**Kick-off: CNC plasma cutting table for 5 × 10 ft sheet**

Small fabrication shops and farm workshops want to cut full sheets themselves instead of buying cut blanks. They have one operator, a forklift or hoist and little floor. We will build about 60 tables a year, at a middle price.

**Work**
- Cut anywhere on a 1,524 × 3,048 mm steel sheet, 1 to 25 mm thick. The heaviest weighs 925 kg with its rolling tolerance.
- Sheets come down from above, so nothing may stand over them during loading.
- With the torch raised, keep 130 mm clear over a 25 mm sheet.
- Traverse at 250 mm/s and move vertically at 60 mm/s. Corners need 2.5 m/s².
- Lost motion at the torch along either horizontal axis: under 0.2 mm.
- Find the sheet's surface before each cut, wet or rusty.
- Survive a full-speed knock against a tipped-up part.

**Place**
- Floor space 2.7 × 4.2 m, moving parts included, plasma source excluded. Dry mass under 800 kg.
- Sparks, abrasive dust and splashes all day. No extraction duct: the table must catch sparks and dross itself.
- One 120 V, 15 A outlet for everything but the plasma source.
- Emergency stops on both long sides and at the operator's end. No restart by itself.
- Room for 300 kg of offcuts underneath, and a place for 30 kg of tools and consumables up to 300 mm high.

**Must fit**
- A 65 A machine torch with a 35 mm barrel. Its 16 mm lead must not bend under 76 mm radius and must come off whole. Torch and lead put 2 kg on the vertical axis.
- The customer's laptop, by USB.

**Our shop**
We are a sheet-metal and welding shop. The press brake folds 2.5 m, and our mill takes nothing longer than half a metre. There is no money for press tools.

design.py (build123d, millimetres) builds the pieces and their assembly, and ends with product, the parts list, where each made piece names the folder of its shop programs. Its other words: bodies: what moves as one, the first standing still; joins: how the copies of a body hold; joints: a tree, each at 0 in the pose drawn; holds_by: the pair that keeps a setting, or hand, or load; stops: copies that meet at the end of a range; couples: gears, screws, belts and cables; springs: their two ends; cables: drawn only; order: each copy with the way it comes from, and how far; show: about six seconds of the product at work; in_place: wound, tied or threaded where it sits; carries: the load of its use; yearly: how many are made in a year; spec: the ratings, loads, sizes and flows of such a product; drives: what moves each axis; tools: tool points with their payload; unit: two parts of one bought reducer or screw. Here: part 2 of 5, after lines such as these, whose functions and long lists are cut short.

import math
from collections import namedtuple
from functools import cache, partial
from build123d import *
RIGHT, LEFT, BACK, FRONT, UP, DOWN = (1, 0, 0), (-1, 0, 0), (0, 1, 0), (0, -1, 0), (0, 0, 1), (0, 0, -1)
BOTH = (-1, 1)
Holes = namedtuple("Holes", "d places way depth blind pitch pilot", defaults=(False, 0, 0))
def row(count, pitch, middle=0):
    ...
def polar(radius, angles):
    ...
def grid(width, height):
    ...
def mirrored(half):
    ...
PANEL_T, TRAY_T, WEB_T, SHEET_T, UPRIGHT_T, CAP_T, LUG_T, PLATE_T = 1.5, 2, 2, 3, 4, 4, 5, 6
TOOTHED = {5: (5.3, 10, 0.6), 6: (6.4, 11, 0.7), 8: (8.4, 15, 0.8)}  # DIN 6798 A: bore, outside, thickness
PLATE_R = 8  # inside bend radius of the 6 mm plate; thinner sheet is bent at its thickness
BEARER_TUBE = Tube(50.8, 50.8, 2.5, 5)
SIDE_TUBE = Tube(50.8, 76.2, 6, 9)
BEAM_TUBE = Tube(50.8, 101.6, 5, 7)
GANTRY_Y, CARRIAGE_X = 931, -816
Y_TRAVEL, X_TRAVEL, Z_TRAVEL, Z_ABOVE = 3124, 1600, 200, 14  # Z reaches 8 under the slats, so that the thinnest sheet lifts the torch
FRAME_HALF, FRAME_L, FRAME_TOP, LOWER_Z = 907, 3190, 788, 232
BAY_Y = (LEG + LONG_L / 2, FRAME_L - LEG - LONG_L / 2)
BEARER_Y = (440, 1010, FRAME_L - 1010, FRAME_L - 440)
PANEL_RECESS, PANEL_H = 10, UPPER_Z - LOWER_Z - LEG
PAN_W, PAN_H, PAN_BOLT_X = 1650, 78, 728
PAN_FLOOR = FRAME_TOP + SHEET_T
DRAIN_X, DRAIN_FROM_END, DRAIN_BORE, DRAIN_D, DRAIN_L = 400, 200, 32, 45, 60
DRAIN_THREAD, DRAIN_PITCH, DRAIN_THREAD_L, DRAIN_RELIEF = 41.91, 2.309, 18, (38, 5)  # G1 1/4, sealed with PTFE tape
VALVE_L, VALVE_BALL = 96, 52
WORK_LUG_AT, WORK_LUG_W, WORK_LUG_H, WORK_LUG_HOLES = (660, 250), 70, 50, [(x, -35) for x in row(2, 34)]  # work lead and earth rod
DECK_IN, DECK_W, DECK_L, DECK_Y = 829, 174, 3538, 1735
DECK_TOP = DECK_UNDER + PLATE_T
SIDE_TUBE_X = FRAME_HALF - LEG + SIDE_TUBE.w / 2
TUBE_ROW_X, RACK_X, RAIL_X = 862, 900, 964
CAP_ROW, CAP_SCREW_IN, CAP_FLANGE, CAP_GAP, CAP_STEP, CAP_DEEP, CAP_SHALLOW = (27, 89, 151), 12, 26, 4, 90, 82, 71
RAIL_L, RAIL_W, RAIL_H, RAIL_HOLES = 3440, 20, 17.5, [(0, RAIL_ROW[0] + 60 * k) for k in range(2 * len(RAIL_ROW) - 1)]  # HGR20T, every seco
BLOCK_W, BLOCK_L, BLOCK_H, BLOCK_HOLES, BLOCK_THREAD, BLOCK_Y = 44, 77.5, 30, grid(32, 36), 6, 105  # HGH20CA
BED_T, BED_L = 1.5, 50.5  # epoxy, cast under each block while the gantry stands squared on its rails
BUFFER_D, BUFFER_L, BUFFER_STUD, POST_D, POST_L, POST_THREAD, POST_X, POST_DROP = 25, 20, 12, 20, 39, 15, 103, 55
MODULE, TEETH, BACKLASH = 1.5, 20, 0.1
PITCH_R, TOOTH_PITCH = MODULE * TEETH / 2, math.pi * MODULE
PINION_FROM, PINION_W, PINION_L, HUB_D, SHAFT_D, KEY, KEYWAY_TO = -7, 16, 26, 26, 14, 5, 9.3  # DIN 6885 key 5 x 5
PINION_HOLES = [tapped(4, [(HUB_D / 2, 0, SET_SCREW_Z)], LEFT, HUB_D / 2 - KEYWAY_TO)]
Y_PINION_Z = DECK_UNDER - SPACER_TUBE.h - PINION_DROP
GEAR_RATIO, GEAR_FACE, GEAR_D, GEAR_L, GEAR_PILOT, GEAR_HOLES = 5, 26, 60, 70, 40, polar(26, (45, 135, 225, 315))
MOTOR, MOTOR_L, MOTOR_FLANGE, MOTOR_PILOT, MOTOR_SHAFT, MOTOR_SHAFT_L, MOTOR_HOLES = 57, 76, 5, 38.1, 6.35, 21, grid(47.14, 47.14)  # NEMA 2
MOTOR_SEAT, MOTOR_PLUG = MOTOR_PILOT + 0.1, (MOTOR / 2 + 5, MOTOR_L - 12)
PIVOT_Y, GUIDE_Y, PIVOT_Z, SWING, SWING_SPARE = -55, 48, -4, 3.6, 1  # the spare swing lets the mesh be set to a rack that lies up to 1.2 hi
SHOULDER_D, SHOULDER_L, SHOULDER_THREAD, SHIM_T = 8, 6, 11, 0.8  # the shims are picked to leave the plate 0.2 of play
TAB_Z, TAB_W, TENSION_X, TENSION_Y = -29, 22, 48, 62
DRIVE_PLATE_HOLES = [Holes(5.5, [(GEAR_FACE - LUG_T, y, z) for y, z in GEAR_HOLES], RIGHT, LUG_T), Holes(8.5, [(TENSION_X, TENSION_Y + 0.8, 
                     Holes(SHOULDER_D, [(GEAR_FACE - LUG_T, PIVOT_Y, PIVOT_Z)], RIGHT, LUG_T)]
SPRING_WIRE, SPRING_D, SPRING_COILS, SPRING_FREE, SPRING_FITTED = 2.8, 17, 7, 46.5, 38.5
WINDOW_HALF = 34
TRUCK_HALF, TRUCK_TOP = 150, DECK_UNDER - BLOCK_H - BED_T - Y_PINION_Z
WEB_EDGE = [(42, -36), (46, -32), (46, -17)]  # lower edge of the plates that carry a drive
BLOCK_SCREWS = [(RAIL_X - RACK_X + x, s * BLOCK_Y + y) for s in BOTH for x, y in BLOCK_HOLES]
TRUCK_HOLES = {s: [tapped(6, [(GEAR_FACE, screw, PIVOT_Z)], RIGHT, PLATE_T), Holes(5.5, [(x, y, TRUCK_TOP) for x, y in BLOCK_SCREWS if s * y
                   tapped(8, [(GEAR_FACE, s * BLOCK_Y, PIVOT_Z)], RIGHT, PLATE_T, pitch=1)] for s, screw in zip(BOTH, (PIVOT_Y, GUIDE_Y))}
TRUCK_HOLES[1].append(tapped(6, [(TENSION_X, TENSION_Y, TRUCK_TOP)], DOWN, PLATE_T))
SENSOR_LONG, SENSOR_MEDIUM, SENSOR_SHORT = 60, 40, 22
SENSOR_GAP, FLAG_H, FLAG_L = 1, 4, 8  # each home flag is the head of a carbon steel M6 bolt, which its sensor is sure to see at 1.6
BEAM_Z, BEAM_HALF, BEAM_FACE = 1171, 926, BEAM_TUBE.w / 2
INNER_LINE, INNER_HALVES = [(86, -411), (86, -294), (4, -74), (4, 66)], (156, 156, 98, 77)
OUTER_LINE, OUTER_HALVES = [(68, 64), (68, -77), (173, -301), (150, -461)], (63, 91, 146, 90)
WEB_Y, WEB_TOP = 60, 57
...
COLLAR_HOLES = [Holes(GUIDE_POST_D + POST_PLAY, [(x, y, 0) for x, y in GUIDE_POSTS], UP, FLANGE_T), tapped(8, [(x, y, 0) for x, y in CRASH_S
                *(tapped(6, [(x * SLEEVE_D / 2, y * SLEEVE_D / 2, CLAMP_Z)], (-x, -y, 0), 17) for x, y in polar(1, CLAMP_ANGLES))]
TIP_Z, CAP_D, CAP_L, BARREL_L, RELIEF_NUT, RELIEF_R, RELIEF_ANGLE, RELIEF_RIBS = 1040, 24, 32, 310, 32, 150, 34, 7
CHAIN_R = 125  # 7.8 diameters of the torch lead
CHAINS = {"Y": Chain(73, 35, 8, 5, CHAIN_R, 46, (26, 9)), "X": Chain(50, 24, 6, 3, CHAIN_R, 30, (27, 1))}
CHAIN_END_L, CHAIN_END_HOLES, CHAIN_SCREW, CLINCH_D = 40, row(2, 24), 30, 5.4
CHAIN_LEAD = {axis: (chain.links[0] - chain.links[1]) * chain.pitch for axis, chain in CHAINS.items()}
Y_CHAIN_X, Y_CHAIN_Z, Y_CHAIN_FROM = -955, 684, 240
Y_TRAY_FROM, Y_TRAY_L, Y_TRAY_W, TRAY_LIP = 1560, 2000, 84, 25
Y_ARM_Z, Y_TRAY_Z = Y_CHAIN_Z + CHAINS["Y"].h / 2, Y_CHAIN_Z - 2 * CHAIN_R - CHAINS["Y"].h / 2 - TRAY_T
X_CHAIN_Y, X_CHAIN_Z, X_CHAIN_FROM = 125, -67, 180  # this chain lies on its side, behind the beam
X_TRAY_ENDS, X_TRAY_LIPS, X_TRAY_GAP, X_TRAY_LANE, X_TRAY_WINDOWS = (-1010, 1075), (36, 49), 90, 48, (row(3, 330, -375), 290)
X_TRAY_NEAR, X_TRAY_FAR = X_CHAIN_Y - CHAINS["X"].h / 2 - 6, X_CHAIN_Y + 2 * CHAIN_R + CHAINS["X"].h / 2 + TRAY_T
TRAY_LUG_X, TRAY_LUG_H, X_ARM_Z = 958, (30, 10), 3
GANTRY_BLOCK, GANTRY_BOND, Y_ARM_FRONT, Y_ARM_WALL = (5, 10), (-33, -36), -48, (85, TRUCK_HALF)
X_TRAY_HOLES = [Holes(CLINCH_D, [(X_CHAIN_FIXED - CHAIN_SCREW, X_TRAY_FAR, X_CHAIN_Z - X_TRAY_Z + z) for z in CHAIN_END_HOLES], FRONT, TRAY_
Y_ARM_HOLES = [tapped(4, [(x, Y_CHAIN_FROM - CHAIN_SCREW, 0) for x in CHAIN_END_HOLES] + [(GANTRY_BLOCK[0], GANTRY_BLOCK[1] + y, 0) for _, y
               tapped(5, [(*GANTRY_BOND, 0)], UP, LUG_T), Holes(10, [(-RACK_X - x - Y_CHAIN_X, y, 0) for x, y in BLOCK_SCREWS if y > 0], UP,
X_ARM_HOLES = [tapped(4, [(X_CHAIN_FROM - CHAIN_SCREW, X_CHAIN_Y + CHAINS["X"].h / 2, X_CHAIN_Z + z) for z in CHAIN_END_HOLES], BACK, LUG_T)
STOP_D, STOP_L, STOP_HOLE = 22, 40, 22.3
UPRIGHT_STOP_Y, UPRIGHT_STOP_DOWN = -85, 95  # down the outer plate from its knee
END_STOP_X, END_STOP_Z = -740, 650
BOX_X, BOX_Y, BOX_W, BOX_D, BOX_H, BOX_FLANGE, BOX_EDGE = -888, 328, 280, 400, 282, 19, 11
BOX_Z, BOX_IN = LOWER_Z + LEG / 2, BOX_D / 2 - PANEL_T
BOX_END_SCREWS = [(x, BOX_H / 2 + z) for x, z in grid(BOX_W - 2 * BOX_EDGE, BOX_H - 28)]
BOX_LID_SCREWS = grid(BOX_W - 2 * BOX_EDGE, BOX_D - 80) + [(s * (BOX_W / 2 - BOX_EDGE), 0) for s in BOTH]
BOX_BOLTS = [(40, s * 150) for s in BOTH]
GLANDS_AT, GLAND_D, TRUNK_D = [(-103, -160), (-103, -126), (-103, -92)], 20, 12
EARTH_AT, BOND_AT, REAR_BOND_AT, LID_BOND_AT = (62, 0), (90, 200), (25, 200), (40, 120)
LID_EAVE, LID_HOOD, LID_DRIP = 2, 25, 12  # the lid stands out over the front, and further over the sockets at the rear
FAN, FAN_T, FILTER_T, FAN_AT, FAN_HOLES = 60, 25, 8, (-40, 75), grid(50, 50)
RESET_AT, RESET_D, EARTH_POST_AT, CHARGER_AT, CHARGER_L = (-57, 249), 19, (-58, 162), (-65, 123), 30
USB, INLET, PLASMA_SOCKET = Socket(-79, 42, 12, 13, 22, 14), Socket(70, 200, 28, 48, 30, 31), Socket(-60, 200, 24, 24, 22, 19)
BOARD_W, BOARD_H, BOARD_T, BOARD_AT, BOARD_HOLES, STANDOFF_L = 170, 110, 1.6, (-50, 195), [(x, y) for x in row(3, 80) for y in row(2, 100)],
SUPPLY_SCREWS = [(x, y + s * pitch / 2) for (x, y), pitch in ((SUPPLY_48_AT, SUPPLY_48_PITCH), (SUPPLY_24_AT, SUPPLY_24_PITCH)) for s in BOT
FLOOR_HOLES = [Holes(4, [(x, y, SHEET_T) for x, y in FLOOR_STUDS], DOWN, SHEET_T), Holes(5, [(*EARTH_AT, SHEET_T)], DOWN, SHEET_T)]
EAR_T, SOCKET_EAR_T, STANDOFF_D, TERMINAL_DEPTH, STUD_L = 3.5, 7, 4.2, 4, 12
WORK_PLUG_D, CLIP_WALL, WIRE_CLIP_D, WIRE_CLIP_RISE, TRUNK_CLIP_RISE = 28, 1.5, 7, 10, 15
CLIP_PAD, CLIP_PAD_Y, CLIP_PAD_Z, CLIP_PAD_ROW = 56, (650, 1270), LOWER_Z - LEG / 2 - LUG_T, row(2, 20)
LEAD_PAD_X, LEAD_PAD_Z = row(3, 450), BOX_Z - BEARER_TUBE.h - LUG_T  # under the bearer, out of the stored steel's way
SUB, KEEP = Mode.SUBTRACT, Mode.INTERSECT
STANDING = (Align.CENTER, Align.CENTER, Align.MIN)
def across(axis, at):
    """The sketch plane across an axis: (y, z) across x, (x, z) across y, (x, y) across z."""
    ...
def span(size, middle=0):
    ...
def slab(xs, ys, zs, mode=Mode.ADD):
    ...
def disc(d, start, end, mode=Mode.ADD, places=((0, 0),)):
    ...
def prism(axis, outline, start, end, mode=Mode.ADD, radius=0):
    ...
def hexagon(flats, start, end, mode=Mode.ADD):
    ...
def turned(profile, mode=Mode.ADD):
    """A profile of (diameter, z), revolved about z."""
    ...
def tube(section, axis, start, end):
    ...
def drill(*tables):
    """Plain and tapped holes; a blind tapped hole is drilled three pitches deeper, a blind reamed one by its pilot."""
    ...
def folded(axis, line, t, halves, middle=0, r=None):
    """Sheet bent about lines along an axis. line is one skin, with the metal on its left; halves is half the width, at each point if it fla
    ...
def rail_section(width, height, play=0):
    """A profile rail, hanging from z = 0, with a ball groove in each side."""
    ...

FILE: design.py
@cache
def make_y_block():
    with BuildPart() as block:
        slab(span(BLOCK_W), span(BED_L), (-BLOCK_H, -4.6))
        slab(span(BLOCK_W - 1), span(BLOCK_L), (0.6 - BLOCK_H, -4.6))  # ball returns and wipers
        with Locations(Plane((0, BLOCK_L / 2, 6 - BLOCK_H), z_dir=BACK)):
            Cylinder(3, 9, align=STANDING)  # grease nipple
        prism("y", rail_section(RAIL_W, RAIL_H, 0.04), *span(BLOCK_L), SUB)
        disc(5, -BLOCK_H, BLOCK_THREAD - BLOCK_H, SUB, BLOCK_HOLES)
    return block.part


@cache
def make_block_bed():
    with BuildPart() as bed:
        slab(span(BLOCK_W), span(BED_L), (0, BED_T))
        disc(5.5, 0, BED_T, SUB, BLOCK_HOLES)
    return bed.part


# ======== Gantry
def make_beam():
    with BuildPart() as beam:
        tube(BEAM_TUBE, "x", -BEAM_HALF, BEAM_HALF)
        drill(*BEAM_HOLES)
    return beam.part


@cache
def make_inner_plate_right():
    drive_z = Y_PINION_Z - BEAM_Z
    with BuildPart() as plate:
        folded("y", INNER_LINE, UPRIGHT_T, INNER_HALVES)
        prism("x", mirrored([(WINDOW_HALF, drive_z - 2 * WINDOW_HALF), (WINDOW_HALF, drive_z + WINDOW_HALF)]), 0, INNER_LINE[0][0], SUB, 3)  # the motor drops out here
        drill(Holes(BEAM_PORT_D, [(0, 0, 0)], RIGHT, UPRIGHT_T), Holes(6.6, [(0, *X_BUFFER)], RIGHT, UPRIGHT_T))
    return plate.part


def make_inner_plate_left():
    with BuildPart() as plate:
        mirror(make_inner_plate_right(), Plane.XZ)
    return plate.part


def upright_stop():
    """Where the stop button sits on the outer plate, facing out."""
    knee, toe = (Vector(x, UPRIGHT_STOP_Y, z) for x, z in OUTER_LINE[2:])
    down = (toe - knee).normalized()
    out = down.cross(Vector(BACK))
    return Plane(knee + down * UPRIGHT_STOP_DOWN + out * UPRIGHT_T, x_dir=BACK, z_dir=out)


@cache
def make_outer_plate():
    with BuildPart() as plate:
        folded("y", OUTER_LINE, UPRIGHT_T, OUTER_HALVES)
        drill(Holes(STOP_HOLE, [upright_stop().origin], -upright_stop().z_dir, UPRIGHT_T))
    return plate.part


@cache
def make_upright_web():
    (knee_x, knee_z), (toe_x, toe_z), low = OUTER_LINE[2], OUTER_LINE[3], INNER_LINE[0][1]
    heel = (knee_x + (toe_x - knee_x) * (low - knee_z) / (toe_z - knee_z), low)
    with BuildPart() as web:
        prism("y", [*INNER_LINE[:3], (INNER_LINE[3][0], WEB_TOP), (OUTER_LINE[0][0], WEB_TOP), *OUTER_LINE[1:3], heel], *span(WEB_T))
        fillet(web.edges().filter_by(Axis.Y).filter_by_position(Axis.Z, low + 1, 0), UPRIGHT_T)
    return web.part


def make_cable_web():
    with BuildPart() as web:
        add(make_upright_web())
        drill(Holes(WEB_PORT_D, [(WEB_PORT[0], -WEB_T / 2, WEB_PORT[1])], BACK, WEB_T), Holes(CLINCH_D, [(x, -WEB_T / 2, z) for (x, z), _ in WEB_CLIPS], BACK, WEB_T))
    return web.part


@cache
def make_upright_cap():
    with BuildPart() as cap:
        slab((INNER_LINE[3][0], OUTER_LINE[0][0]), (-WEB_Y, WEB_Y), (0, SHEET_T))
    return cap.part


def drive_edge(half):
    """Trims a bent plate to the outline that carries a drive."""
    prism("x", mirrored([*WEB_EDGE, (half, WEB_EDGE[-1][1]), (half, 200)]), -200, 200, KEEP)


@cache
def make_truck(side):  # one before and one behind the gearbox
    reach = BEAM_HALF + INNER_LINE[0][0] - UPRIGHT_T - RACK_X
    with BuildPart() as truck:
        folded("y", [(reach, TRUCK_TOP), (GEAR_FACE, TRUCK_TOP), (GEAR_FACE, WEB_EDGE[0][1])], PLATE_T,
               (TRUCK_HALF - WINDOW_HALF) / 2, side * (TRUCK_HALF + WINDOW_HALF) / 2, PLATE_R)
        drive_edge(TRUCK_HALF)
        drill(*TRUCK_HOLES[side])
    return truck.part


@cache
def make_v_rail():
    with BuildPart() as rail:
        prism("x", [(0, V_APEX), *mirrored([(V_RAIL_T / 2, V_APEX - V_RAIL_T / 2), (V_RAIL_T / 2, V_APEX - V_RAIL_H)])], *span(V_RAIL_L))
        drill(Holes(5.5, [(x, -V_RAIL_T / 2, V_SCREW_Z) for x in V_ROW], BACK, V_RAIL_T))
    return rail.part


def make_x_tray():
    (left, right), (near_lip, far_lip), (windows, window_l) = X_TRAY_ENDS, X_TRAY_LIPS, X_TRAY_WINDOWS
    with BuildPart() as tray:
        folded("x", [(X_TRAY_NEAR, near_lip), (X_TRAY_NEAR, 0), (X_TRAY_FAR, 0), (X_TRAY_FAR, far_lip)], TRAY_T, (right - left) / 2, (right + left) / 2)
        slab((left, left + X_TRAY_GAP), (X_TRAY_NEAR, X_TRAY_NEAR + X_TRAY_LANE), (0, near_lip), SUB)  # the cables come in here
        with BuildSketch():
            with Locations(*[(x, (X_TRAY_NEAR + X_TRAY_FAR) / 2) for x in windows]):
                RectangleRounded(window_l, X_TRAY_FAR - X_TRAY_NEAR - 2 * X_TRAY_LANE, 20)  # the chain's bend never comes here
        extrude(amount=TRAY_T, mode=SUB)
        drill(*X_TRAY_HOLES)
    return tray.part


@cache
def make_tray_lug():
    reach = X_TRAY_FAR - WEB_Y
    with BuildPart() as lug:
        prism("x", [(0, 0), (reach, 0), (reach, -TRAY_LUG_H[1]), (0, -TRAY_LUG_H[0])], *span(UPRIGHT_T))
    return lug.part


def make_y_chain_arm():  # hangs from the left rear truck
    wall, top = -RACK_X - GEAR_FACE - Y_CHAIN_X, Y_PINION_Z + WEB_EDGE[-1][1] - Y_ARM_Z
    with BuildPart() as arm:
        folded("y", [(-Y_TRAY_W / 2, 0), (wall, 0), (wall, top)], LUG_T, (Y_CHAIN_FROM - Y_ARM_FRONT) / 2, (Y_CHAIN_FROM + Y_ARM_FRONT) / 2)
        for ys in ((Y_ARM_FRONT, Y_ARM_WALL[0]), (Y_ARM_WALL[1], Y_CHAIN_FROM)):
            slab((wall - 2 * LUG_T, wall), ys, (0, top), SUB)  # the drive passes in front of the wall
        drill(*Y_ARM_HOLES)
    return arm.part


@cache
def make_grommet(d, t):
    with BuildPart() as grommet:
        turned([(d - 4, -1.5), (d + 4, -1.5), (d + 4, 0), (d, 0), (d, t), (d + 4, t), (d + 4, t + 1.5), (d - 4, t + 1.5)])
    return grommet.part


# ======== Rack drive, the same on X and on both sides of Y
@cache
def make_drive_plate():
    face, low, (tab_from, tab_to) = GEAR_FACE - LUG_T, TAB_Z + 2 * LUG_T, span(TAB_W, TENSION_Y)
    outline = [(-68, -16), (-30, -30), (30, -30), (tab_from - 14, low), (tab_to, low), (tab_to, 10), (30, 30), (-30, 30), (-68, 8)]
    with BuildLine() as guide:
        CenterArc((PIVOT_Y, PIVOT_Z), GUIDE_Y - PIVOT_Y, -SWING_SPARE, SWING + SWING_SPARE)
    with BuildPart() as plate:
        prism("x", outline, face, GEAR_FACE)
        folded("y", [(face, 0), (face, TAB_Z), (TENSION_X + 12, TAB_Z)], LUG_T, TAB_W / 2, TENSION_Y)
        with BuildSketch(across("x", face)):
            Circle(GEAR_PILOT / 2 + 0.15)
            SlotArc(guide.edge(), SHOULDER_D + 1)
        extrude(amount=LUG_T, mode=SUB)
        drill(*DRIVE_PLATE_HOLES)
    return plate.part


@cache
def make_drive_spring():
    with BuildPart() as spring:
        disc(SPRING_D, 0, SPRING_FITTED)
        disc(SPRING_D - 2 * SPRING_WIRE, 0, SPRING_FITTED, SUB)
    return spring.part


@cache
def make_pinion():
    base, root, tip = PITCH_R * math.cos(math.radians(20)), PITCH_R - 1.25 * MODULE, PITCH_R + MODULE

    def involute(radius):
        angle = math.acos(min(base / radius, 1))
        return math.tan(angle) - angle

    def flank(radius, side):
        half = (TOOTH_PITCH / 2 - BACKLASH) / (2 * PITCH_R) + involute(PITCH_R) - involute(radius)
        return radius * math.cos(half), side * radius * math.sin(half)

    with BuildSketch() as tooth:
        with BuildLine():
            for side in BOTH:
                Spline(*[flank(base + (tip - base) * k / 4, side) for k in range(5)])
            ThreePointArc(flank(tip, -1), (tip, 0), flank(tip, 1))
            Polyline(flank(base, 1), flank(root - 1, 1), flank(root - 1, -1), flank(base, -1))
        make_face()
    with BuildPart() as pinion:
        with BuildSketch():
            Circle(root)
            with PolarLocations(0, TEETH):
                add(tooth.sketch)
        extrude(amount=PINION_W)
        turned([(0, PINION_W), (HUB_D, PINION_W), (HUB_D, PINION_L - 0.5), (HUB_D - 1, PINION_L), (0, PINION_L)])
        disc(SHAFT_D, 0, PINION_L, SUB)
        slab((0, KEYWAY_TO), span(KEY), (0, PINION_L), SUB)
        drill(*PINION_HOLES)
    return pinion.part


def key(mode=Mode.ADD):
    with BuildSketch(across("x", SHAFT_D / 2 - 3)) as outline:
        with Locations((0, PINION_L / 2 + 1)):
            SlotOverall(22, KEY, rotation=90)
    extrude(outline.sketch, KEY, mode=mode)


@cache
def make_key():
    with BuildPart() as feather:
        key()
    return feather.part


@cache
def make_gearbox_case():
    with BuildPart() as case:
        disc(GEAR_PILOT, -3, 0)
        disc(GEAR_D, 0, 46)
        prism("z", mirrored([(MOTOR / 2, -MOTOR / 2), (MOTOR / 2, MOTOR / 2)]), 46, GEAR_L, radius=4)
        turned([(0, -3), (17.1, -3), (17.1, 18), (46, 18), (46, 42), (22.1, 42), (22.1, GEAR_L - 2), (MOTOR_SEAT, GEAR_L - 2), (MOTOR_SEAT, GEAR_L), (0, GEAR_L)], SUB)
        disc(5, 0, 10, SUB, GEAR_HOLES)
        disc(4, GEAR_L - 10, GEAR_L, SUB, MOTOR_HOLES)
    return case.part


@cache
def make_gearbox_output():
    """The planet carrier and its shaft, from the shaft's end."""
    face = GEAR_FACE - PINION_FROM
    with BuildPart() as output:
        turned([(0, 0), (SHAFT_D - 1, 0), (SHAFT_D - 0.02, 0.5), (SHAFT_D - 0.02, PINION_L), (17, PINION_L), (17, face + 18.1), (44, face + 18.1), (44, face + 38), (0, face + 38)])
        key(SUB)
    return output.part


@cache
def make_gearbox_input():
    """The sun shaft with its clamp hub."""
    with BuildPart() as sun:
        turned([(0, 38.2), (26, 38.2), (26, 41.9), (22, 41.9), (22, GEAR_L - 4), (MOTOR_SHAFT, GEAR_L - 4), (MOTOR_SHAFT, GEAR_L - MOTOR_SHAFT_L - 1), (0, GEAR_L - MOTOR_SHAFT_L - 1)])
    return sun.part


@cache
def make_motor():
    with BuildPart() as motor:
        prism("z", mirrored([(MOTOR / 2, -MOTOR / 2), (MOTOR / 2, MOTOR / 2)]), 0, MOTOR_L, radius=4)
        with BuildSketch(across("z", MOTOR_FLANGE)):
            with Locations(*grid(MOTOR, MOTOR)):
                RectangleRounded(18.5, 18.5, 4)
        extrude(amount=MOTOR_L, mode=SUB)
        disc(MOTOR_PILOT, -1.6, 0)
        slab(span(16), (MOTOR / 2, MOTOR_PLUG[0]), span(12, MOTOR_PLUG[1]))  # keyed four-pole socket
        turned([(0, -1.6), (MOTOR_SHAFT + 0.1, -1.6), (MOTOR_SHAFT + 0.1, 10), (34.4, 10), (34.4, MOTOR_L - 10), (0, MOTOR_L - 10)], SUB)
        disc(5, 0, MOTOR_FLANGE, SUB, MOTOR_HOLES)
    return motor.part


@cache
def make_rotor():
    with BuildPart() as rotor:
        disc(MOTOR_SHAFT, -MOTOR_SHAFT_L, 11)
        disc(34, 10.1, MOTOR_L - 10.1)
    return rotor.part


# ======== Carriage
def make_carriage_plate():
    with BuildPart() as plate:
        prism("y", CARRIAGE_OUTLINE, 0, PLATE_T, radius=6)
        drill(*CARRIAGE_HOLES)
    return plate.part


def make_carriage_bridge():  # in the drive's coordinates
    front, under = CARRIAGE_BACK - X_DRIVE_Y, BRIDGE_Z - X_DRIVE_Z
    with BuildPart() as bridge:
        folded("y", [(front, under), (GEAR_FACE, under), (GEAR_FACE, WEB_EDGE[0][1])], PLATE_T, BRIDGE_HALF, r=PLATE_R)
        drive_edge(BRIDGE_HALF)
        slab((GEAR_FACE, GEAR_FACE + PLATE_T), (-STRIKER_X, -BRIDGE_HALF), span(BUFFER_D, X_BUFFER[1] - X_DRIVE_Z))
        slab((GEAR_FACE, GEAR_FACE + PLATE_T), (-WINDOW_HALF, WINDOW_HALF), (WEB_EDGE[0][1], WINDOW_HALF), SUB)
        for ys in ((-BRIDGE_HALF, -BRIDGE_NECK), (BRIDGE_NECK, BRIDGE_HALF)):
            slab((front, BRIDGE_NECK_Y - X_DRIVE_Y), ys, (under, under + PLATE_T), SUB)
        drill(*BRIDGE_HOLES)
    return bridge.part


def make_tension_lug():
    with BuildPart() as lug:
        slab((GEAR_FACE + PLATE_T - TENSION_X, 12), span(30), (-PLATE_T, 0))
        drill(*TENSION_LUG_HOLES)
    return lug.part

def make_x_chain_arm():
    face, low, neck = X_CHAIN_Y + CHAINS["X"].h / 2, X_CHAIN_Z - CHAINS["X"].w / 2 + 3, INNER_HALVES[2]  # the neck passes behind the right upright
    start, end = X_CHAIN_FROM - CHAIN_END_L, X_CHAIN_FROM
    with BuildPart() as arm:
        prism("z", [(45, BRIDGE_BACK), (BRIDGE_HALF, BRIDGE_BACK), (start - 10, neck), (end, neck), (end, X_CHAIN_Y), (start - 20, X_CHAIN_Y), (45, BRIDGE_BACK + 20)], X_ARM_Z - LUG_T, X_ARM_Z)
        folded("x", [(X_CHAIN_Y, X_ARM_Z - LUG_T), (face, X_ARM_Z - LUG_T), (face, low)], LUG_T, CHAIN_END_L / 2, (start + end) / 2)
        drill(*X_ARM_HOLES)
    return arm.part


def make_lead_arm():
    with BuildPart() as arm:
        prism("y", LEAD_ARM, 0, LUG_T)
        folded("z", [(FINGER_X - 2 * LUG_T, 0), (FINGER_X, 0), (FINGER_X, -FINGER_L)], LUG_T, FINGER_H / 2, FINGER_Z)
        drill(*LEAD_ARM_HOLES)
    return arm.part


@cache
def make_wheel():
    groove = WHEEL_D / 2 - WHEEL_ROOT
    with BuildPart() as wheel:
        turned([(WHEEL_RACE + 0.1, -WHEEL_W / 2), (WHEEL_D, -WHEEL_W / 2), (WHEEL_D, -groove), (2 * WHEEL_ROOT, 0), (WHEEL_D, groove), (WHEEL_D, WHEEL_W / 2), (WHEEL_RACE + 0.1, WHEEL_W / 2)])
        disc(WHEEL_RACE + 4.1, *span(6.1), SUB)
    return wheel.part


@cache
def make_wheel_race():
    with BuildPart() as race:
        disc(WHEEL_RACE, *span(WHEEL_W))
        disc(WHEEL_RACE + 4, *span(6))
        disc(WHEEL_BORE, *span(WHEEL_W), SUB)
    return race.part


def bush():
    end = BUSH_COLLAR + BUSH_SHANK_L
    turned([(0, 0), (BUSH_D, 0), (BUSH_D, BUSH_COLLAR), (BUSH_SHANK, BUSH_COLLAR), (BUSH_SHANK, end - 0.3), (BUSH_SHANK - 0.6, end), (0, end)])


@cache
def make_wheel_bush():
    with BuildPart() as plain:
        bush()
        disc(BUSH_BORE, 0, BUSH_COLLAR + BUSH_SHANK_L, SUB)
    return plain.part


@cache
def make_eccentric_bush():  # turned by a tommy bar to preload its wheel
    with BuildPart() as eccentric:
        bush()
        drill(*ECCENTRIC_HOLES)
    return eccentric.part


# ======== Lifter
def make_lifter_body():
    inside = LIFTER_W / 2 - BODY_WALL
    with BuildPart() as body:
        prism("z", mirrored([(inside, BODY_FLOOR), (inside, BODY_EDGE), (LIFTER_W / 2, BODY_EDGE), (LIFTER_W / 2, LIFTER_BACK)]), END_T, END_T + BODY_L)
        drill(*BODY_HOLES, BODY_COUNTERBORES, *BODY_END_HOLES, BODY_DOWEL_HOLES, *BODY_END_DOWEL_HOLES)
    return body.part


def seat(d, top, depth):
    """A bore with a lead-in."""
    turned([(0, top), (d + 2 * LEAD_IN, top), (d, top - LEAD_IN), (d, top - depth), (0, top - depth)], SUB)


def make_lifter_head():
    with BuildPart() as head:
        prism("z", mirrored([(HEAD_W / 2, LIFTER_FRONT), (HEAD_W / 2, LIFTER_BACK)]), 0, END_T, radius=2)
        seat(MOTOR_SEAT, END_T, END_T)
        drill(*HEAD_HOLES, END_DOWEL_HOLES)
    return head.part


def make_lifter_foot():
    with BuildPart() as foot:
        prism("z", mirrored([(LIFTER_W / 2, LIFTER_FRONT), (LIFTER_W / 2, LIFTER_BACK)]), 0, END_T, radius=2)
        seat(FOOT_SEAT, END_T, BEARING_W + FOOT_FLOAT)
        disc(BEARING_LAND, 0, END_T, SUB)
        drill(*FOOT_HOLES, END_DOWEL_HOLES)
    return foot.part


def make_bearing_housing():
    with BuildPart() as housing:
        prism("z", mirrored([(HOUSING_W / 2, LIFTER_FRONT), (HOUSING_W / 2, BODY_FLOOR)]), 0, HOUSING_H, radius=2)
        seat(BEARING_D, HOUSING_H, THRUST_SEAT)
        disc(BEARING_LAND, 0, HOUSING_H, SUB)
        drill(*HOUSING_HOLES, HOUSING_DOWEL_HOLES)
    return housing.part


def make_bearing_retainer():
    with BuildPart() as retainer:
        with BuildSketch():
            RectangleRounded(RETAINER, RETAINER, 4)
            Circle(BEARING_LAND / 2, mode=SUB)
            with Locations(*RETAINER_HOLES):
                Circle(1.7, mode=SUB)
        extrude(amount=SHEET_T)
    return retainer.part


def make_screw_spacer():
    with BuildPart() as spacer:
        turned([(SPACER_BORE, 0), (SCREW_D, 0), (SCREW_D, SPACER_L - 0.3), (SCREW_D - 0.6, SPACER_L), (SPACER_BORE, SPACER_L)])
    return spacer.part


def make_saddle():
    with BuildPart() as saddle:
        prism("z", SADDLE_OUTLINE, 0, SADDLE_H)
        fillet([e for e in saddle.edges().filter_by(Axis.Z) if (round(abs(e.center().X), 1), round(e.center().Y, 1)) == SADDLE_OUTLINE[2]], SADDLE_R)
        seat(NUT_SEAT, SADDLE_H, SADDLE_H)
        drill(*SADDLE_HOLES, SADDLE_COUNTERBORES)
    return saddle.part


def make_lifter_cover():
    with BuildPart() as cover:
        prism("y", mirrored([(LIFTER_W / 2, -1), (LIFTER_W / 2, HOUSING_TOP)]), -TRAY_T, 0, radius=2)
        drill(Holes(4.5, [(x, 0, z) for x, z in COVER_TOP_SCREWS + COVER_FOOT_SCREWS], FRONT, TRAY_T))
    return cover.part


def make_z_rail():
    with BuildPart() as rail:
        prism("z", rail_section(GUIDE_W, GUIDE_H), *span(GUIDE_L))
        places = [(x, -GUIDE_H, z) for x, z in GUIDE_HOLES]
        drill(Holes(4.5, places, BACK, GUIDE_H), Holes(8, places, BACK, GUIDE_H - GUIDE_SEAT))
    return rail.part


def make_z_block():
    with BuildPart() as block:
        slab(span(RUNNER_W), (-RUNNER_H, -3.4), span(RUNNER_L))
        prism("z", rail_section(GUIDE_W, GUIDE_H, 0.04), *span(RUNNER_L), SUB)
        drill(Holes(4, [(x, -RUNNER_H, z) for x, z in RUNNER_HOLES], BACK, RUNNER_THREAD))
    return block.part


def make_ball_screw():
    shoulder, thread_end, end = HOUSING_TOP - THRUST_SEAT, COUPLING_Z - 4, COUPLING_Z + 11
    with BuildPart() as screw:
        turned([(0, 2), (JOURNAL_D - 1, 2), (FOOT_JOURNAL, 2.5), (FOOT_JOURNAL, END_T), (SCREW_D, END_T), (SCREW_D, shoulder), (JOURNAL_D, shoulder),
                (JOURNAL_D, thread_end), (SCREW_END_D, thread_end), (SCREW_END_D, end), (0, end)])
    return screw.part


def make_ball_nut():
    with BuildPart() as nut:
        disc(NUT_FLANGE_D, 0, NUT_FLANGE_T)
        slab(span(NUT_FLANGE_D), span(NUT_FLATS), (0, NUT_FLANGE_T), KEEP)
        disc(NUT_D, -NUT_L, 0)
        disc(SCREW_D + 0.1, -NUT_L, NUT_FLANGE_T, SUB)
        disc(4.5, 0, NUT_FLANGE_T, SUB, NUT_HOLES + polar(NUT_CIRCLE / 2, (0, 180)))
    return nut.part


@cache
def make_ring(bore, outside, width):
    """A washer, or one ring of a bearing."""
    with BuildPart() as ring:
        disc(outside, 0, width)
        disc(bore, 0, width, SUB)
    return ring.part


def make_coupling():
    with BuildPart() as coupling:
        turned([(SCREW_END_D, 0), (COUPLING_D, 0), (COUPLING_D, 9), (COUPLING_D - 2, 9), (COUPLING_D - 2, COUPLING_L - 9), (COUPLING_D, COUPLING_L - 9),
                (COUPLING_D, COUPLING_L), (MOTOR_SHAFT, COUPLING_L), (MOTOR_SHAFT, COUPLING_L / 2), (SCREW_END_D, COUPLING_L / 2)])
    return coupling.part


# ======== Torch mount and torch
@cache
def make_float_rail():
    with BuildPart() as rail:
        prism("z", rail_section(FLOAT_RAIL_W, FLOAT_RAIL_H), *span(FLOAT_RAIL_L))
        drill(Holes(4, [(0, 0, z) for z in FLOAT_RAIL_HOLES], FRONT, FLOAT_RAIL_H))
    return rail.part


@cache
def make_float_block():
    with BuildPart() as block:
        slab(span(FLOAT_BLOCK_W), (-FLOAT_BLOCK_H, -2), span(FLOAT_BLOCK_L))
        prism("z", rail_section(FLOAT_RAIL_W, FLOAT_RAIL_H, 0.04), *span(FLOAT_BLOCK_L), SUB)
        drill(Holes(3, [(x, -FLOAT_BLOCK_H, z) for x, z in FLOAT_BLOCK_HOLES], BACK, FLOAT_BLOCK_THREAD))
    return block.part


def make_float_lug():  # rests on the saddle, and rises as far as the head of its post
    with BuildPart() as lug:
        folded("x", [(0, FLOAT_LUG_H), (0, 0), (FLOAT_LUG_L, 0)], SHEET_T, FLOAT_LUG_W / 2)
        drill(*FLOAT_LUG_HOLES)
    return lug.part


def make_torch_plate():
    with BuildPart() as plate:
        prism("y", TORCH_PLATE, 0, PLATE_T, radius=3)
        drill(*TORCH_PLATE_HOLES)
    return plate.part


def make_collar_base():
    with BuildPart() as base:
        with BuildSketch() as outline:
            Circle(COLLAR_D / 2)
            Rectangle(TANG_W, TANG_Y, align=(Align.CENTER, Align.MIN))
            fillet(outline.vertices().filter_by_position(Axis.Y, 1, TANG_Y - 1), SADDLE_R)
        extrude(amount=BASE_T)
        seat(COLLAR_OPENING, BASE_T, BASE_T)
        drill(*BASE_HOLES)
    return base.part


def make_seat_ring():
    with BuildPart() as ring:
        disc(COLLAR_D, 0, LUG_T)
        disc(COLLAR_OPENING, 0, LUG_T, SUB)
        drill(*SEAT_HOLES)
    return ring.part


def make_torch_collar():
    with BuildPart() as collar:
        turned([(TORCH_BORE, 0), *reversed(COLLAR_PROFILE), (TORCH_BORE + 2 * LEAD_IN, NECK_H), (TORCH_BORE, NECK_H - LEAD_IN)])
        disc(FLUTE_D, FLANGE_T, NECK_H, SUB, GUIDE_POSTS)
        drill(*COLLAR_HOLES, *COLLAR_POCKETS)
    return collar.part


def make_torch_barrel():
    with BuildPart() as barrel:
        turned([(20, CAP_L), (TORCH_D - 2, CAP_L), (TORCH_D, CAP_L + 1), (TORCH_D, CAP_L + BARREL_L), (20, CAP_L + BARREL_L)])
        with Locations(Rot(0, 0, 25)):
            slab(span(2), (-TORCH_D / 2, 1.5 - TORCH_D / 2), (CAP_L + 88, CAP_L + BARREL_L - 22), SUB)  # seat of the optional rack
    return barrel.part


def make_torch_head():
    with BuildPart() as head:
        turned([(8, 24), (18, 24), (18, CAP_L), (20, CAP_L), (20, CAP_L + 40), (10, CAP_L + 40), (10, CAP_L + BARREL_L), (5, CAP_L + BARREL_L), (5, 36), (8, 36)])
    return head.part


def make_electrode():
    with BuildPart() as electrode:
        turned([(0, 6), (4, 6), (6, 8), (6, 16), (8, 16), (8, 36), (0, 36)])
    return electrode.part


def make_swirl_ring():
    with BuildPart() as ring:
        turned([(8, 16), (15, 16), (15, 24), (8, 24)])
    return ring.part


def make_nozzle():
    with BuildPart() as nozzle:
        turned([(1.1, 0), (5, 0), (12, 4), (12, 13), (18, 13), (18, 16), (9, 16), (9, 6), (1.1, 3)])
    return nozzle.part


def make_torch_cap():
    with BuildPart() as cap:
        turned([(12, 4), (12, 2), (CAP_D - 2, 2), (CAP_D + 1, 4), (CAP_D + 1, 7), (CAP_D, 9), (CAP_D, CAP_L), (18, CAP_L), (18, 13), (12, 13)])
    return cap.part


def relief_plane(angle):
    """Across the strain relief, so many degrees along its bend."""
    a = math.radians(angle)
    return Plane((RELIEF_R * (1 - math.cos(a)), 0, RELIEF_NUT + RELIEF_R * math.sin(a)), x_dir=BACK, z_dir=(math.sin(a), 0, math.cos(a)))


def make_strain_relief():
    with BuildPart() as relief:
        hexagon(30, 0, 10)
        turned([(0, 10), (31, 10), (31, RELIEF_NUT - 6), (25, RELIEF_NUT), (0, RELIEF_NUT)])
        with BuildSketch(relief_plane(0)):
            Circle(LEAD_D / 2 + 1.5)
        revolve(axis=Axis((RELIEF_R, 0, RELIEF_NUT), BACK), revolution_arc=RELIEF_ANGLE)
        with Locations(*[relief_plane(RELIEF_ANGLE * (k + 0.6) / RELIEF_RIBS) for k in range(RELIEF_RIBS)]):
            Cylinder(13.5, 7)
    return relief.part


# ======== Harness hardware
@cache
def make_clip(d, rise):
    """A P-clip: its screw hole at the origin, its eye along x, rise further up y."""
    with BuildPart() as clip:
        slab(span(12), (-6, rise), (0, 2))
        with Locations(Plane((0, rise, d / 2 + CLIP_WALL), z_dir=RIGHT)):
            Cylinder(d / 2 + CLIP_WALL, 12)
            Cylinder(d / 2, 12, mode=SUB)
        disc(4.5, 0, 2, SUB)
    return clip.part


def terminals(size):
    """The row of screw terminals on top of a boxed unit."""
    return [(size[0] / 2 - 7, y, size[2]) for y in row(min(size[1] // 8, 13), 7)]


@cache
def make_unit(size, ears, tip=5):
    """A boxed unit that stands on two screw ears."""
    with BuildPart() as unit:
        Box(*size, align=STANDING)
        chamfer(unit.edges().group_by(Axis.Z)[-1], 1.5)
        slab(span(14), span(2 * (ears + tip)), (0, EAR_T))
        disc(4.5, 0, EAR_T, SUB, [(0, s * ears) for s in BOTH])
        with Locations(*terminals(size)):
            Box(6, 6, 2 * TERMINAL_DEPTH, mode=SUB)
    return unit.part


@cache
def make_plug_block():
    with BuildPart() as block:
        Box(*PLUG_BLOCK, align=STANDING)
        chamfer(block.edges().filter_by(Axis.Z), 2)
        disc(PLUG_D, PLUG_BLOCK[2], PLUG_BLOCK[2] + PLUG_L, places=[(x, y) for x in PORT_X for y in PORT_Y if (x, y) != POWER_PORT])
        with Locations(*[Plane((x, PLUG_BLOCK[1] / 2, TRUNK_PLUG_Z), z_dir=BACK) for x in PORT_X], Plane((*POWER_PORT, PLUG_BLOCK[2]))):
            Cylinder(TRUNK_PLUG_D / 2 - 2, TRUNK_PLUG_L, align=STANDING)
            with Locations((0, 0, 4)):
                Cylinder(TRUNK_PLUG_D / 2, 14, align=STANDING)  # coupling nuts
        disc(4.5, 0, PLUG_BLOCK[2], SUB, PLUG_BLOCK_HOLES)
    return block.part


@cache
def make_chain_end(chain):
    with BuildPart() as end:
        slab((-CHAIN_END_L, 0), span(chain.w), span(chain.h))
        slab((-CHAIN_END_L, 0), span(chain.w - 2 * chain.side), (chain.bar - chain.h / 2, chain.h), SUB)
        with Locations(*[(-CHAIN_SCREW, y, chain.bar - chain.h / 2) for y in CHAIN_END_HOLES]):
            CounterSinkHole(2.25, 4.5, counter_sink_angle=90)
    return end.part


def make_lead_plug():
    with BuildPart() as plug:
        turned([(0, 0), (22, 0), (30, 40), (44, 45), (44, 100), (34, 100), (34, 120), (0, 120)])
    return plug.part


def make_work_plug():
    with BuildPart() as plug:
        turned([(0, 0), (14, 0), (WORK_PLUG_D, 25), (WORK_PLUG_D, 70), (13, 70), (13, 90), (0, 90)])
    return plug.part


@cache
def make_sensor(length):
    with BuildPart() as sensor:
        turned([(0, 0), (7, 0), (8, 0.5), (8, length - 3), (6, length - 3), (5, length), (0, length)])
    return sensor.part


@cache
def make_crash_switch():
    with BuildPart() as switch:
        disc(PLUNGER_D, -PLUNGER_L, 0)
        add(make_sensor(SENSOR_SHORT))
    return switch.part


# ======== Controller
@cache
def make_controller_side():
    wall, low, top, bend = -BOX_W / 2, SHEET_T, BOX_H - PANEL_T, 2 * PANEL_T
    lip = wall + BOX_FLANGE
    with BuildPart() as side:
        folded("z", [(lip, BOX_IN), (wall, BOX_IN), (wall, -BOX_IN), (lip, -BOX_IN)], PANEL_T, (top - low) / 2 - bend - 1, (top + low) / 2)
        folded("y", [(lip, top), (wall, top), (wall, low), (lip, low)], PANEL_T, BOX_IN - BOX_FLANGE)
        for s in BOTH:
            drill(Holes(CLINCH_D, [(x, s * BOX_IN, z) for x, z in BOX_END_SCREWS if x < 0], (0, -s, 0), PANEL_T))
        disc(CLINCH_D, low, top, SUB, [(x, y) for x, y in BOX_LID_SCREWS if x < 0])
        drill(Holes(5, [(wall, *BOND_AT)], RIGHT, PANEL_T))
    return side.part


def make_controller_outer_side():
    with BuildPart() as side:
        add(make_controller_side())
        drill(Holes(STANDOFF_D, [(-BOX_W / 2, BOARD_AT[0] + y, BOARD_AT[1] + z) for y, z in BOARD_HOLES], RIGHT, PANEL_T))
    return side.part


def make_controller_floor():
    with BuildPart() as floor:
        Box(BOX_W, 2 * BOX_IN, SHEET_T, align=STANDING)
        disc(4.5, 0, SHEET_T, SUB, BOX_LID_SCREWS + SUPPLY_SCREWS)
        disc(6.6, 0, SHEET_T, SUB, BOX_BOLTS)
        disc(GLAND_D + 0.3, 0, SHEET_T, SUB, GLANDS_AT)
        drill(*FLOOR_HOLES)
    return floor.part


def make_controller_lid():
    with BuildPart() as lid:
        folded("x", [(-BOX_D / 2 - LID_EAVE, 0), (BOX_D / 2 + LID_HOOD, 0), (BOX_D / 2 + LID_HOOD, -LID_DRIP)], PANEL_T, BOX_W / 2)
        disc(4.5, 0, PANEL_T, SUB, BOX_LID_SCREWS)
        disc(5, 0, PANEL_T, SUB, [LID_BOND_AT])
    return lid.part


def controller_end(sockets, screws):
    """An end panel with a round field of vent slots."""
    with BuildSketch(Plane.XZ) as face:
        Rectangle(BOX_W, BOX_H - PANEL_T, align=(Align.CENTER, Align.MIN))
        with Locations(*BOX_END_SCREWS, *screws):
            Circle(2.25, mode=SUB)
        for z in row(8, 7):
            with Locations((FAN_AT[0], FAN_AT[1] + z)):
                SlotOverall(2 * round(math.sqrt((FAN / 2 - 1) ** 2 - z**2)), 3.5, mode=SUB)
        for socket in sockets:
            with Locations((socket.x, socket.z)):
                Rectangle(socket.w + 0.4, socket.h + 0.4, mode=SUB)
                with Locations(*[(0, s * socket.ears) for s in BOTH]):
                    Circle(1.7, mode=SUB)
    extrude(face.sketch, PANEL_T, dir=BACK)


def make_controller_front():
    with BuildPart() as front:
        controller_end([USB], [(FAN_AT[0] + x, FAN_AT[1] + z) for x, z in FAN_HOLES])
        drill(*(Holes(d, [(x, 0, z)], BACK, PANEL_T) for d, (x, z) in ((RESET_D + 0.3, RESET_AT), (5.5, EARTH_POST_AT), (STOP_HOLE, CHARGER_AT))))
    return front.part


def make_controller_rear():
    with BuildPart() as rear:
        controller_end([INLET, PLASMA_SOCKET], [])
        drill(Holes(5, [(REAR_BOND_AT[0], 0, REAR_BOND_AT[1])], BACK, PANEL_T))
    return rear.part


def make_socket(socket):
    """Mounted behind a panel at z = 0, its mouth toward +z."""
    with BuildPart() as body:
        slab(span(socket.w), span(socket.h), (-socket.deep, PANEL_T + 1))
        slab(span(socket.w + 4), span(2 * socket.ears + 8), (-SOCKET_EAR_T, 0))
        slab(span(socket.w - 4), span(min(socket.h - 4, 20)), (-8, PANEL_T + 1), SUB)
        disc(3, -SOCKET_EAR_T, 0, SUB, [(0, s * socket.ears) for s in BOTH])
    return body.part


def make_supply(size, pitch):
    with BuildPart() as supply:
        Box(*size, align=STANDING)
        with Locations(*[(-size[0] / 2, y, size[2] / 2) for y in row(size[1] // 14, 10)]):
            Box(2, 4, size[2] / 2, mode=SUB)  # vents
        with Locations(*terminals(size)):
            Box(6, 6, 2 * TERMINAL_DEPTH, mode=SUB)
        disc(4, 0, 7, SUB, [(0, s * pitch / 2) for s in BOTH])
    return supply.part


def make_fan():
    with BuildPart() as fan:
        with BuildSketch():
            RectangleRounded(FAN, FAN, 4)
            Circle(FAN / 2 - 2, mode=SUB)
            Circle(13)
            with Locations(*FAN_HOLES):
                Circle(2, mode=SUB)
        extrude(amount=FAN_T)
        with Locations((0, 0, FAN_T / 2)), PolarLocations(20, 7):
            Box(17, 16, 1.2, rotation=(50, 0, 0))
    return fan.part


def make_fan_filter():
    with BuildPart() as cassette:
        with BuildSketch():
            RectangleRounded(FAN, FAN, 4)
            Circle(FAN / 2 - 2, mode=SUB)
            Rectangle(FAN, 2)
            Rectangle(2, FAN)
            with Locations(*FAN_HOLES):
                Circle(2.25, mode=SUB)
        extrude(amount=FILTER_T)
    return cassette.part


def make_reset_button():
    with BuildPart() as button:
        turned([(0, -CHARGER_L), (16, -CHARGER_L), (16, -14), (RESET_D, -14), (RESET_D, 0), (25, 0), (25, 1), (22, 2.5), (17, 2.5), (17, 1), (15, 1), (15, 2.5), (0, 2.5)])
    return button.part


def make_twin_socket():
    with BuildPart() as socket:
        turned([(0, -CHARGER_L), (20, -CHARGER_L), (20, -14), (STOP_D, -14), (STOP_D, 0), (26, 0), (26, 1.5), (24, 2.5), (0, 2.5)])
        with Locations(*[(x, 0, 2.5) for x in row(2, 8.5)]):
            Box(5.1, 12.5, 20, mode=SUB)  # USB-A
    return socket.part


@cache
def make_stop_button():
    with BuildPart() as button:
        turned([(0, -STOP_L), (20, -STOP_L), (20, -14), (STOP_D, -14), (STOP_D, 0), (30, 0), (30, 8), (18, 8), (18, 16), (40, 16), (40, 24), (30, 29), (0, 30)])
    return button.part


@cache
def make_gland(bore):
    with BuildPart() as gland:
        hexagon(24, 0, 4)
        turned([(0, -10), (GLAND_D, -10), (GLAND_D, 6), (23, 6), (23, 19), (17, 24), (0, 24)])
        disc(bore, -10, 24, SUB)
    return gland.part


def make_motion_board():
    with BuildPart() as board:
        Box(BOARD_W, BOARD_H, BOARD_T, align=STANDING)
        disc(3.2, 0, BOARD_T, SUB, BOARD_HOLES)
    return board.part


# ======== Standard fasteners
def shank(d, length):
    return [(0, -length), (0.8 * d, -length), (d, 0.1 * d - length), (d, 0)]


@cache
def make_cap_screw(d, length):
    head, flats = {3: (5.5, 2.5), 4: (7, 3), 5: (8.5, 4), 6: (10, 5)}[d]
    with BuildPart() as screw:
        turned([*shank(d, length), (head, 0), (head, 0.9 * d), (0.9 * head, d), (0, d)])
        hexagon(flats, 0.45 * d, d, SUB)
    return screw.part


@cache
def make_button_screw(d, length):
    head, flats = {3: (5.7, 2), 4: (7.6, 2.5), 5: (9.5, 3), 6: (10.5, 4)}[d]
    with BuildPart() as screw:
        turned([*shank(d, length), (head, 0), (head, 0.08 * d), (0.9 * head, 0.22 * d), (0.46 * head, 0.55 * d), (0, 0.55 * d)])
        hexagon(flats, 0.2 * d, d, SUB)
    return screw.part


@cache
def make_countersunk_screw(d, length):
    with BuildPart() as screw:
        turned([*shank(d, length)[:3], (d, -0.62 * d), (2.24 * d, 0), (0, 0)])
        hexagon(0.625 * d, -0.44 * d, 0, SUB)
    return screw.part


@cache
def make_hex_bolt(d, length):
    flats, height = {5: (8, 3.5), 6: (10, 4), 8: (13, 5.3)}[d]
    with BuildPart() as bolt:
        turned([*shank(d, length), (0, 0)])
        hexagon(flats, 0, height)
    return bolt.part


@cache
def make_set_screw(d, length):
    with BuildPart() as screw:
        turned([*shank(d, length), (0, 0)])
        hexagon(d / 2, -0.45 * d, 0, SUB)
    return screw.part


@cache
def make_shoulder_screw(d, length, thread, thread_l):
    """Its shoulder stands on z = 0."""
    head, height = {6: (10, 4.5), 8: (13, 5.5)}[d]
    with BuildPart() as screw:
        turned([*shank(thread, thread_l), (d - 0.04, 0), (d - 0.04, length), (head, length), (head, length + height), (0, length + height)])
        hexagon(d / 2, length + 2, length + height, SUB)
    return screw.part


@cache
def make_stud(d, length):
    with BuildPart() as stud:
        turned([(0, 0), (d, 0), (d, length - 0.12 * d), (0.76 * d, length), (0, length)])
    return stud.part


@cache
def make_nut(d, flats, height):
    with BuildPart() as nut:
        hexagon(flats, 0, height)
        disc(d, 0, height, SUB)
    return nut.part

@cache
def make_locking_nut():
    """M6, with a nylon ring."""
    with BuildPart() as nut:
        add(make_nut(6, 10, 5.2))
        turned([(6, 5.2), (9.4, 5.2), (8, 7), (6, 7)])
    return nut.part


def make_wing_nut():
    """M5."""
    with BuildPart() as nut:
        turned([(0, 0), (10, 0), (8, 6.5), (0, 6.5)])
        prism("y", mirrored([(4, 2.3), (9.5, 6), (12.5, 11.5), (8.5, 13), (4, 6.5)]), *span(2))
        disc(5, 0, 13, SUB)
    return nut.part


@cache
def make_dowel():
    with BuildPart() as dowel:
        disc(DOWEL_D, 0, DOWEL_L)
        chamfer(dowel.edges().filter_by(GeomType.CIRCLE), 0.4)
    return dowel.part


@cache
def make_clinch_nut():
    with BuildPart() as nut:
        turned([(4, -0.9), (CLINCH_D, -0.9), (CLINCH_D, 0), (7.9, 0), (7.9, 2), (4, 2)])
    return nut.part


@cache
def make_ball():
    with BuildPart() as ball:
        Sphere(BALL_D / 2)
    return ball.part


@cache
def make_magnet():
    with BuildPart() as magnet:
        disc(MAGNET_D, 0, MAGNET_H)
    return magnet.part


# ======== Where the copies stand
def facing(point, way, side=None):
    """A place whose z points the given way."""
    return Location(Plane(point, x_dir=side, z_dir=way))


def in_mesh(offset):
    """The pinion's place in its drive, offset from the rack's middle, with its teeth in the rack's gaps."""
    return Rot(math.degrees(offset / PITCH_R), 0, 0) * facing((PINION_FROM, 0, 0), RIGHT, UP)


HALF_TURN, QUARTER_TURN = Rot(0, 0, 180), Rot(0, 0, 90)
SIDES = (HALF_TURN, Location())  # left, right
DECKS = [Pos(0, DECK_Y, 0) * side for side in SIDES]
DECK_ENDS = [deck * Pos(0, -DECK_L / 2, DECK_TOP) for deck in reversed(DECKS)]  # front, rear
BUFFER_POSTS = [end * facing((s * (DECK_IN + POST_X), -CAP_GAP, -POST_DROP), BACK) for end in DECK_ENDS for s in BOTH]
PAN_BOLTS = [Pos(s * PAN_BOLT_X, y, PAN_FLOOR) for y in (BEARER_Y[0], BEARER_Y[-1]) for s in BOTH]
WORK_LUG = Pos(*WORK_LUG_AT, FRAME_TOP)
WORK_BOLT, WORK_PLUG = WORK_LUG * facing((WORK_LUG_HOLES[0][0], 0, WORK_LUG_HOLES[0][1]), FRONT), facing((520, 600, WORK_PLUG_D / 2), BACK)
PAN_NUT_SEATS = [*(bolt * facing((0, 0, -SHEET_T - BEARER_TUBE.wall), DOWN) for bolt in PAN_BOLTS), WORK_BOLT * facing((0, 0, -LUG_T), DOWN)]
DRAIN = Pos(DRAIN_X, FRAME_L - DRAIN_FROM_END, FRAME_TOP - DRAIN_L)
VALVE = DRAIN * Pos(0, 0, DRAIN_THREAD_L - VALVE_L / 2)
GANTRY = Pos(0, GANTRY_Y, BEAM_Z)
UPRIGHTS = [GANTRY * side * Pos(BEAM_HALF, 0, 0) for side in SIDES]
CARRIAGE = GANTRY * Pos(CARRIAGE_X, 0, 0)
Y_DRIVES = [Pos(0, GANTRY_Y, Y_PINION_Z) * side * Pos(RACK_X, 0, 0) for side in SIDES]
X_DRIVE = CARRIAGE * Pos(0, X_DRIVE_Y, X_DRIVE_Z) * QUARTER_TURN
DRIVES = [*Y_DRIVES, X_DRIVE]
PINIONS = [drive * in_mesh(offset) for drive, offset in zip(DRIVES, (DECK_Y - GANTRY_Y, GANTRY_Y - DECK_Y, -CARRIAGE_X))]
GEARBOXES = [drive * facing((GEAR_FACE, 0, 0), RIGHT, side) for drive, side in zip(DRIVES, (FRONT, BACK, BACK))]
PIVOTS = [drive * facing((GEAR_FACE, y, PIVOT_Z), LEFT, UP) for drive in DRIVES for y in (PIVOT_Y, GUIDE_Y)]
BLOCK_SEATS = [drive * facing((x, y, TRUCK_TOP - PLATE_T), DOWN) for drive in Y_DRIVES for x, y in BLOCK_SCREWS]
LIFTER = Pos(CARRIAGE_X, GANTRY_Y + LIFTER_Y, LIFTER_Z)
MOTORS = [*(gearbox * Pos(0, 0, GEAR_L) for gearbox in GEARBOXES), LIFTER * Pos(0, 0, LIFTER_H)]
UPPER_AXLES = [CARRIAGE * facing((s * WHEEL_X, CARRIAGE_BACK, WHEEL_Z), BACK, (s, 0, 0)) for s in BOTH]
LOWER_AXLES = [CARRIAGE * facing((s * WHEEL_X, CARRIAGE_BACK, -WHEEL_Z), BACK, (s, 0, 0)) for s in BOTH]
AXLES, ECCENTRICS = UPPER_AXLES + LOWER_AXLES, [axle * Pos(ECCENTRIC, 0, 0) for axle in LOWER_AXLES]
WHEELS = [axle * Pos(0, 0, BUSH_COLLAR + WHEEL_W / 2) for axle in UPPER_AXLES + ECCENTRICS]
THRUST_BEARINGS = [LIFTER * Pos(0, 0, THRUST_TOP - k * BEARING_W) for k in (2, 1)]
FOOT_BEARING = LIFTER * Pos(0, 0, END_T - BEARING_W)
SADDLE_TOP = SADDLE_Z + SADDLE_H / 2
SADDLE = LIFTER * Pos(0, 0, SADDLE_TOP - SADDLE_H)
FLOAT_GUIDES, FLOAT_LUG = [SADDLE * Pos(s * FLOAT_X, PLATE_BACK, 0) * HALF_TURN for s in BOTH], SADDLE * Pos(-FLOAT_X, PLATE_BACK, SADDLE_H)
FLOAT_SENSOR = SADDLE * facing((FLOAT_X, PLATE_BACK + FLOAT_RAIL_H + SENSOR_GAP, FLOAT_SENSOR_Z), BACK)
DOWELS = [*(LIFTER * facing((x, LIFTER_BACK - 1, z), FRONT) for x, z in HOUSING_DOWELS),
          *(LIFTER * facing((x, y, z), way) for z, way in ((1, UP), (LIFTER_H - 1, DOWN)) for x, y in END_DOWELS)]  # housing, foot, head
MOUNT = LIFTER * Pos(0, -TORCH_AHEAD, COLLAR_Z - LIFTER_Z)
COLLAR = MOUNT * Pos(0, 0, SEAT_TOP + COLLAR_GAP)
TORCH = MOUNT * Pos(0, 0, TIP_Z - COLLAR_Z)
RELIEF = TORCH * Pos(0, 0, CAP_L + BARREL_L)
RELIEF_END, LEAD_PLUG = RELIEF * Location(relief_plane(RELIEF_ANGLE)), facing((600, 600, 22), BACK)
FLAG_FACE = SIDE_TUBE_X + SIDE_TUBE.w / 2
Y_SENSORS = [drive * facing((FLAG_FACE + FLAG_H + SENSOR_GAP - RACK_X, -s * BLOCK_Y, PIVOT_Z), RIGHT) for drive, s in zip(Y_DRIVES, BOTH)]
LONG_SENSORS = [*Y_SENSORS, LIFTER * Pos(*Z_SENSOR, SADDLE_TOP + Z_ABOVE + FLAG_H + SENSOR_GAP)]
X_SENSOR = CARRIAGE * Pos(X_SENSOR_X, FLAG_Y, BEAM_TUBE.h / 2 + FLAG_H + SENSOR_GAP)
SWITCHES = [COLLAR * Pos(x, y, PLUNGER_L - COLLAR_GAP) for x, y in CRASH_SWITCHES]
SENSOR_NUTS = [*(drive * facing((GEAR_FACE + PLATE_T, -s * BLOCK_Y, PIVOT_Z), RIGHT, BACK) for drive, s in zip(Y_DRIVES, BOTH)), LIFTER * Pos(*Z_SENSOR, HOUSING_TOP),
               CARRIAGE * Pos(X_SENSOR_X, FLAG_Y, BRIDGE_TOP), *(COLLAR * Pos(x, y, FLANGE_T) for x, y in CRASH_SWITCHES),
               SADDLE * facing((FLOAT_X, WING_BACK, FLOAT_SENSOR_Z), BACK, RIGHT)]
Y_ARM = Pos(Y_CHAIN_X, GANTRY_Y, Y_ARM_Z)
Y_CHAIN = facing((Y_CHAIN_X, GANTRY_Y + Y_CHAIN_FROM, Y_CHAIN_Z), UP, BACK)
X_CHAIN = CARRIAGE * facing((X_CHAIN_FROM, X_CHAIN_Y, X_CHAIN_Z), FRONT, RIGHT)
CHAIN_ENDS = {"Y": [Y_CHAIN * Pos(CHAIN_LEAD["Y"], 0, -2 * CHAIN_R), Y_CHAIN * Rot(180, 0, 0)], "X": [X_CHAIN * Pos(CHAIN_LEAD["X"], 0, -2 * CHAIN_R), X_CHAIN]}  # fixed, moving
CHAIN_SCREWS = [end * Pos(-CHAIN_SCREW, y, chain.bar - chain.h / 2) for axis, chain in CHAINS.items() for end in CHAIN_ENDS[axis] for y in CHAIN_END_HOLES]
TRAY_NUTS = [CHAIN_ENDS[axis][0] * facing((-CHAIN_SCREW, y, -chain.h / 2 - TRAY_T), DOWN) for axis, chain in CHAINS.items() for y in CHAIN_END_HOLES]
PLUG_BLOCKS = [Y_ARM * facing((*GANTRY_BLOCK, 0), DOWN, LEFT), CARRIAGE * facing((CARRIAGE_BLOCK[0], LEAD_ARM_Y + LUG_T, CARRIAGE_BLOCK[1]), BACK, LEFT)]
BOND_SEATS = [Y_ARM * facing((*GANTRY_BOND, 0), DOWN), CARRIAGE * facing((CARRIAGE_BOND[0], LEAD_ARM_Y + LUG_T, CARRIAGE_BOND[1]), BACK)]
BOND_SCREWS = [place * Pos(0, 0, TOOTHED[5][2]) for place in BOND_SEATS]
LEAD_CLAMP = CARRIAGE * facing((LEAD_CLIP[0], LEAD_ARM_Y + LUG_T, LEAD_CLIP[1]), BACK, LEFT) * Rot(0, 0, -LEAD_CLIP_LEAN)
LOOP_CLAMP = CARRIAGE * facing((FINGER_X, LEAD_ARM_Y + LOOP_CLIP_Y, FINGER_Z), LEFT, BACK)
WEB_CLAMPS = [UPRIGHTS[0] * facing((x, -WEB_Y, z), FRONT, UP) * Rot(0, 0, lean) for (x, z), lean in WEB_CLIPS]
LEAD_PADS = [Pos(x, BAY_Y[0], LEAD_PAD_Z) * QUARTER_TURN for x in LEAD_PAD_X]
BEARER_CLAMPS = [pad * facing((0, CLIP_PAD_ROW[0], 0), DOWN, FRONT) for pad in LEAD_PADS]
STOPS = [*(upright * Location(upright_stop()) for upright in UPRIGHTS), facing((END_STOP_X, PANEL_RECESS, END_STOP_Z), FRONT)]
